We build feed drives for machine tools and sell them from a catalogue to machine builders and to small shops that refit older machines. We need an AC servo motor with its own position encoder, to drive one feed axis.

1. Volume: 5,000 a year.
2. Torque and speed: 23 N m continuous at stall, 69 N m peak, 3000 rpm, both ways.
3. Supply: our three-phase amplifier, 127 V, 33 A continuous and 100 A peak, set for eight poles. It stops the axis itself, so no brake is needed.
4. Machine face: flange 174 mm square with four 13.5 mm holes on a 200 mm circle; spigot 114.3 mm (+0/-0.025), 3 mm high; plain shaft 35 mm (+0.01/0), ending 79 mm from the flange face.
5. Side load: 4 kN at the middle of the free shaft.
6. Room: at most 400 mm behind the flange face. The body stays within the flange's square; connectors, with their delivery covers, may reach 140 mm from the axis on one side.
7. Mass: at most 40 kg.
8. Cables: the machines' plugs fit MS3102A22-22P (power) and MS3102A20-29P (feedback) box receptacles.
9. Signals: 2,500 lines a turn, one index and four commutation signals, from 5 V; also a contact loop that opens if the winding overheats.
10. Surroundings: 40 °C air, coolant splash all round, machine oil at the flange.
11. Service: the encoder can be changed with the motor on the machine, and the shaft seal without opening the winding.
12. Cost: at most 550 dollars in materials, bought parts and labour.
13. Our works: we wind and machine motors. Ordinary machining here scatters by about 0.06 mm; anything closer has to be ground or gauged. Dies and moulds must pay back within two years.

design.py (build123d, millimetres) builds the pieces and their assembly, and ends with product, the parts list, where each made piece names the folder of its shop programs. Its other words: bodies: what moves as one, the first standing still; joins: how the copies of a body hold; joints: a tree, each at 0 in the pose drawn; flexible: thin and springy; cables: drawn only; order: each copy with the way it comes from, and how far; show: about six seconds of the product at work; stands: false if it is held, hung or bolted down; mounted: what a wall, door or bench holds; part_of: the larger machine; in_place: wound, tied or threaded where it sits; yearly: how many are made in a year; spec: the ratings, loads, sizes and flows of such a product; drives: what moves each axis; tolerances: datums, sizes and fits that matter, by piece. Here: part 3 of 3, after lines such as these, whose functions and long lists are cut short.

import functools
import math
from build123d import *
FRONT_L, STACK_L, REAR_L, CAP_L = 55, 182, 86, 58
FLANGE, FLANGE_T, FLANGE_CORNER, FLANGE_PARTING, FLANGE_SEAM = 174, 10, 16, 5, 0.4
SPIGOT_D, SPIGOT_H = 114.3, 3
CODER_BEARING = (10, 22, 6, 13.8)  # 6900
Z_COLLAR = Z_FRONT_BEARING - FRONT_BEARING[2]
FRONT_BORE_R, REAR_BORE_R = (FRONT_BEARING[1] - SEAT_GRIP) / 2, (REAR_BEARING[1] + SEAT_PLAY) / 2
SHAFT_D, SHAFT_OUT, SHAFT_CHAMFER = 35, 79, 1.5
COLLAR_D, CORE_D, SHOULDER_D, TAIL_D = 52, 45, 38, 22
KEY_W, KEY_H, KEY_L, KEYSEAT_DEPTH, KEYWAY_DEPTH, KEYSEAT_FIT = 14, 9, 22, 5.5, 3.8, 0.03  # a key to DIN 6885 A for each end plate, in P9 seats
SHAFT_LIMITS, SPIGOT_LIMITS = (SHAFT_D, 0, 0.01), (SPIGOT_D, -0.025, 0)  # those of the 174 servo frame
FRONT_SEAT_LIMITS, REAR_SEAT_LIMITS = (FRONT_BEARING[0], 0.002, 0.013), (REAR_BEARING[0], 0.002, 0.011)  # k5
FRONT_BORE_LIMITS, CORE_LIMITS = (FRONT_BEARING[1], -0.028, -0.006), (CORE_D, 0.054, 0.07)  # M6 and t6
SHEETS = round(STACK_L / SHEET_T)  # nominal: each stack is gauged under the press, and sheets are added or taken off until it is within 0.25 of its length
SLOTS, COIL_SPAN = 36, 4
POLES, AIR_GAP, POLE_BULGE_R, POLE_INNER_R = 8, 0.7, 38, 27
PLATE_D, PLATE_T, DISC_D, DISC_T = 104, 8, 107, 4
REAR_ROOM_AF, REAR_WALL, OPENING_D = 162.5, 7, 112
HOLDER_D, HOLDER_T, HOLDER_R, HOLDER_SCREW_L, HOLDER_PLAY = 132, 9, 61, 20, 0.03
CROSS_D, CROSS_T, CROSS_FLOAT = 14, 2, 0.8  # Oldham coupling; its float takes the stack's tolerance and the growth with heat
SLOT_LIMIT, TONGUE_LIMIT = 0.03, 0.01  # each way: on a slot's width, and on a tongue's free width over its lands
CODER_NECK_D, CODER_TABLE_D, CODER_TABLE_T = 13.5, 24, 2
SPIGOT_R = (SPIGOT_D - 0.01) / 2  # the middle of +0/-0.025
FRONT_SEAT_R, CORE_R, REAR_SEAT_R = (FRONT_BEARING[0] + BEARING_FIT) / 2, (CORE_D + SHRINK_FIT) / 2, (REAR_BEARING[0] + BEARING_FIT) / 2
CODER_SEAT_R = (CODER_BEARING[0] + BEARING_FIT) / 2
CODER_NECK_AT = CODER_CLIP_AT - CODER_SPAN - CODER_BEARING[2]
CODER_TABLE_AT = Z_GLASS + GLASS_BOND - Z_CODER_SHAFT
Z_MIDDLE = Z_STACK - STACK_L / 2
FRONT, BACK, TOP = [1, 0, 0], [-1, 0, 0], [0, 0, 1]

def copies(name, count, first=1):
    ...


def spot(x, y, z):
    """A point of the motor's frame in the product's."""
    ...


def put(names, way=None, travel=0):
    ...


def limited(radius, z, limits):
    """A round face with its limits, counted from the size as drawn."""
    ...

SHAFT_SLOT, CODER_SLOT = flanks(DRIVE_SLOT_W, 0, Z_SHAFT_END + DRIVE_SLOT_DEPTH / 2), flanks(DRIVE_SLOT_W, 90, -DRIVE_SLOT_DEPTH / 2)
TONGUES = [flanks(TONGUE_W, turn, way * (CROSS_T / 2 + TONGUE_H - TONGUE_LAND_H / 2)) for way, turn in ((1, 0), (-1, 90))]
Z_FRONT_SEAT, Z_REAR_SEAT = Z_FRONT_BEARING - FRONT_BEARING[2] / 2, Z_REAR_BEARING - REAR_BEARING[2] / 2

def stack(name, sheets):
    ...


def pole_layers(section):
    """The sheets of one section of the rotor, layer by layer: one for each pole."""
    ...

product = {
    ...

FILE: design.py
    "tolerances": {
        "Shaft": {"datums": [[COLLAR_D / 2 - 1, 0, Z_COLLAR], [CORE_R, 0, Z_MIDDLE], SHAFT_SLOT[0]],
                  "features": [limited(SHAFT_D / 2, SHAFT_OUT / 2, SHAFT_LIMITS), limited(FRONT_SEAT_R, Z_FRONT_SEAT, FRONT_SEAT_LIMITS),
                               limited(CORE_R, Z_MIDDLE, CORE_LIMITS), limited(REAR_SEAT_R, Z_REAR_SEAT, REAR_SEAT_LIMITS), {"at": SHAFT_SLOT[1], "place": SLOT_LIMIT}]},
        "End plate": {"features": [{"at": [-CORE_D / 2, 0, -PLATE_T / 2], "size": "H6"}]},
        "Middle disc": {"features": [{"at": [-CORE_D / 2, 0, -DISC_T / 2], "size": "H6"}]},
        "Front bracket": {"features": [limited(SPIGOT_R, SPIGOT_H / 2, SPIGOT_LIMITS), limited(FRONT_BORE_R, Z_FRONT_SEAT, FRONT_BORE_LIMITS)]},
        "Rear bracket": {"features": [{"at": [OPENING_D / 2, 0, REAR_WALL / 2 - REAR_L], "size": "H7"}]},
        "Bearing holder": {"features": [{"at": [(OPENING_D - HOLDER_PLAY) / 2, 0, REAR_WALL / 2], "size": "h6"}]},
        "Encoder shaft": {"datums": [[CODER_TABLE_D / 2 - 1, 0, CODER_TABLE_AT], [CODER_SEAT_R, 0, CODER_NECK_AT + CODER_BEARING[2] / 2], CODER_SLOT[0]],
                          "features": [{"at": CODER_SLOT[1], "place": SLOT_LIMIT}]},
        "Coupling cross": {"datums": [[0, CROSS_D / 4, CROSS_T / 2], *(first for first, _ in TONGUES)],
                           "features": [{"at": second, "place": TONGUE_LIMIT} for _, second in TONGUES]},
    },
    # Screws without a lock washer, and the seal carrier, are set with thread locker. The separators are laid in as the winding goes on, not before it
    "order": [
        stack("stator stack", copies("Stator sheet", SHEETS)),
        {"group": "thermostat", "steps": [put("Thermostat sleeve-1"), put("Thermostat-1", TOP, 30)]},
        {"group": "stator core", "steps": [
            put("@stator stack"), put(copies("Dowel", 2), FRONT, 110), put(copies("Dowel", 2, 3), BACK, 110),
            put(copies("Slot liner", SLOTS), BACK, 192), put(copies("Slot separator", SLOTS), BACK, 192),
            *[{"put": [coil], "in_place": "wound"} for coil in copies("Coil", SLOTS)],
            *[{"put": [band], "in_place": "threaded"} for band in copies("Phase band", 2)],
            put(copies("Slot wedge", SLOTS), BACK, 212), put("@thermostat", BACK, 10)]},
        {"group": "rear end", "steps": [
            put("Rear bracket-1"), put("Grommet-1", BACK, 10),
            put("Earth lug-1", FRONT, 70), put("Earth washer-1", FRONT, 70), put("Earth screw-1", FRONT, 80)]},
        *[stack(f"section {k + 1}", pole_layers(k)) for k in range(2)],  # eight stacks side by side, bonded on a jig
        # The rods stand in the front plate first, and each stack is threaded on its rod. The rotor is impregnated, magnetised, then balanced
        {"group": "rod cage", "steps": [put("End plate-1"), put(copies("Rotor rod", POLES), BACK, 15)]},
        {"group": "rotor", "steps": [
            put("Shaft-1"), put("Core key-1", TOP, 15), put("@rod cage", BACK, 267),
            put("@section 1", BACK, 197), put("Middle disc-1", BACK, 166),
            {"put": ["Core key-2"], "path": [[0, 0, KEYSEAT_DEPTH + 1], [-85, 0, 0]]},
            put("@section 2", BACK, 111), put(copies("Magnet", POLES), BACK, 197), put("End plate-2", BACK, 75),
            put(copies("Balancing screw", 2), FRONT, 15), put(copies("Balancing screw", 2, 3), BACK, 15),
            put(["Rear bearing inner-1", "Rear bearing outer-1"], BACK, 40), put("Rear circlip-1", BACK, 20)]},
        {"group": "nose", "steps": [put("Seal carrier-1"), put("Shaft seal-1", FRONT, 15), put("Carrier O-ring-1", FRONT, 10)]},
        {"group": "detector", "steps": [put("Detector board-1"), put("Ribbon socket-2", BACK, 10)]},
        {"group": "board", "steps": [
            put("Main board-1"), put(["Signal socket-1", "Thermal socket-1", "Ribbon socket-1"], BACK, 10), put("Infrared lamp-1", FRONT, 10)]},
        {"group": "spindle", "steps": [put("Encoder shaft-1"), put(["Encoder bearing inner-2", "Encoder bearing outer-2"], FRONT, 30)]},
        {"group": "light tube", "steps": [put("Dust ring-1"), put("Collimating lens-1", FRONT, 15)]},
        # A tube backs the first bearing's inner ring while the spindle goes in.
        # Mask and disc are pressed onto the beads of their elastic adhesive, centred (the mask in a gauge, the disc's tracks under a microscope), and cured
        {"group": "encoder", "steps": [
            put("Encoder housing-1"), put(["Encoder bearing inner-1", "Encoder bearing outer-1"], BACK, 25),
            put("Encoder spacer-1", BACK, 20), put("Encoder spring-1", BACK, 20), put("@spindle", BACK, 30), put("Encoder circlip-1", FRONT, 15),
            put("@detector", BACK, 15), put(copies("Detector screw", 2), BACK, 15), put("Index mask-1", BACK, 10), put("Code disc-1", BACK, 10),
            put("@light tube", BACK, 20), put("@board", BACK, 15), put(copies("Board screw", 3), BACK, 35), put(copies("Ribbon plug", 2), BACK, 25)]},
        {"group": "cap", "steps": [
            put("Red cap-1"), put(copies("Insert", 4), TOP, 10), put("Cap gasket-1", FRONT, 10), put("Feedback gasket-1", TOP, 10),
            put("Feedback receptacle-1", TOP, 25), put(copies("Feedback screw", 4), TOP, 30)]},
        put("Front bracket-1"), put(["Front bearing inner-1", "Front bearing outer-1"], FRONT, 45),
        # Liquid gasket goes on both joints of the stack and under the washers; the tie bolts are drawn to 12 N m (8 kN), and paint covers the seams
        put("@stator core", BACK, 40), put("@rear end", BACK, 40), put(copies("Tie washer", 4), BACK, 25), put(copies("Tie bolt", 4), BACK, 280),
        put("Power gasket-1", TOP, 10), put("Power receptacle-1", TOP, 25), put(copies("Power screw", 4), TOP, 30),
        # A tube backs the front bearing's inner ring while the shaft is pressed through it, up to its collar
        put("@rotor", BACK, 407), put("Front circlip-1", FRONT, 100),
        put("Wave spring-1", BACK, 30), put("Bearing holder-1", BACK, 50), put(copies("Holder screw", 4), BACK, 30),
        put("@nose", FRONT, 100), put("Coupling cross-1", BACK, 30), put("@encoder", BACK, 30),
        put(copies("Encoder washer", 4), BACK, 30), put(copies("Encoder screw", 4), BACK, 40), put(["Signal plug-1", "Thermal plug-1"], BACK, 15),
        put("@cap", BACK, 55), put(copies("Cap screw", 4), BACK, 70),
        put(["Power cover-1", "Feedback cover-1"], TOP, 30), put("Rating label-1", TOP, 10),
    ],
    "show": [{"move": {"shaft": 1080}, "seconds": 2}, {"move": {"shaft": 1260}, "seconds": 2, "steady": True}, {"move": {"shaft": 0}, "seconds": 2}],
    "spec": {
        "grams": 39000,
        "size": [461, FLANGE, None],
        "mates": [["Front bracket-1", "PCD 200"]],
        "loads": [{"on": "Shaft-1", "newtons": 4000, "way": [0, 0, -1], "at": spot(0, 0, SHAFT_OUT / 2)}, {"joint": "shaft", "newton_metres": 69}],
    },
}
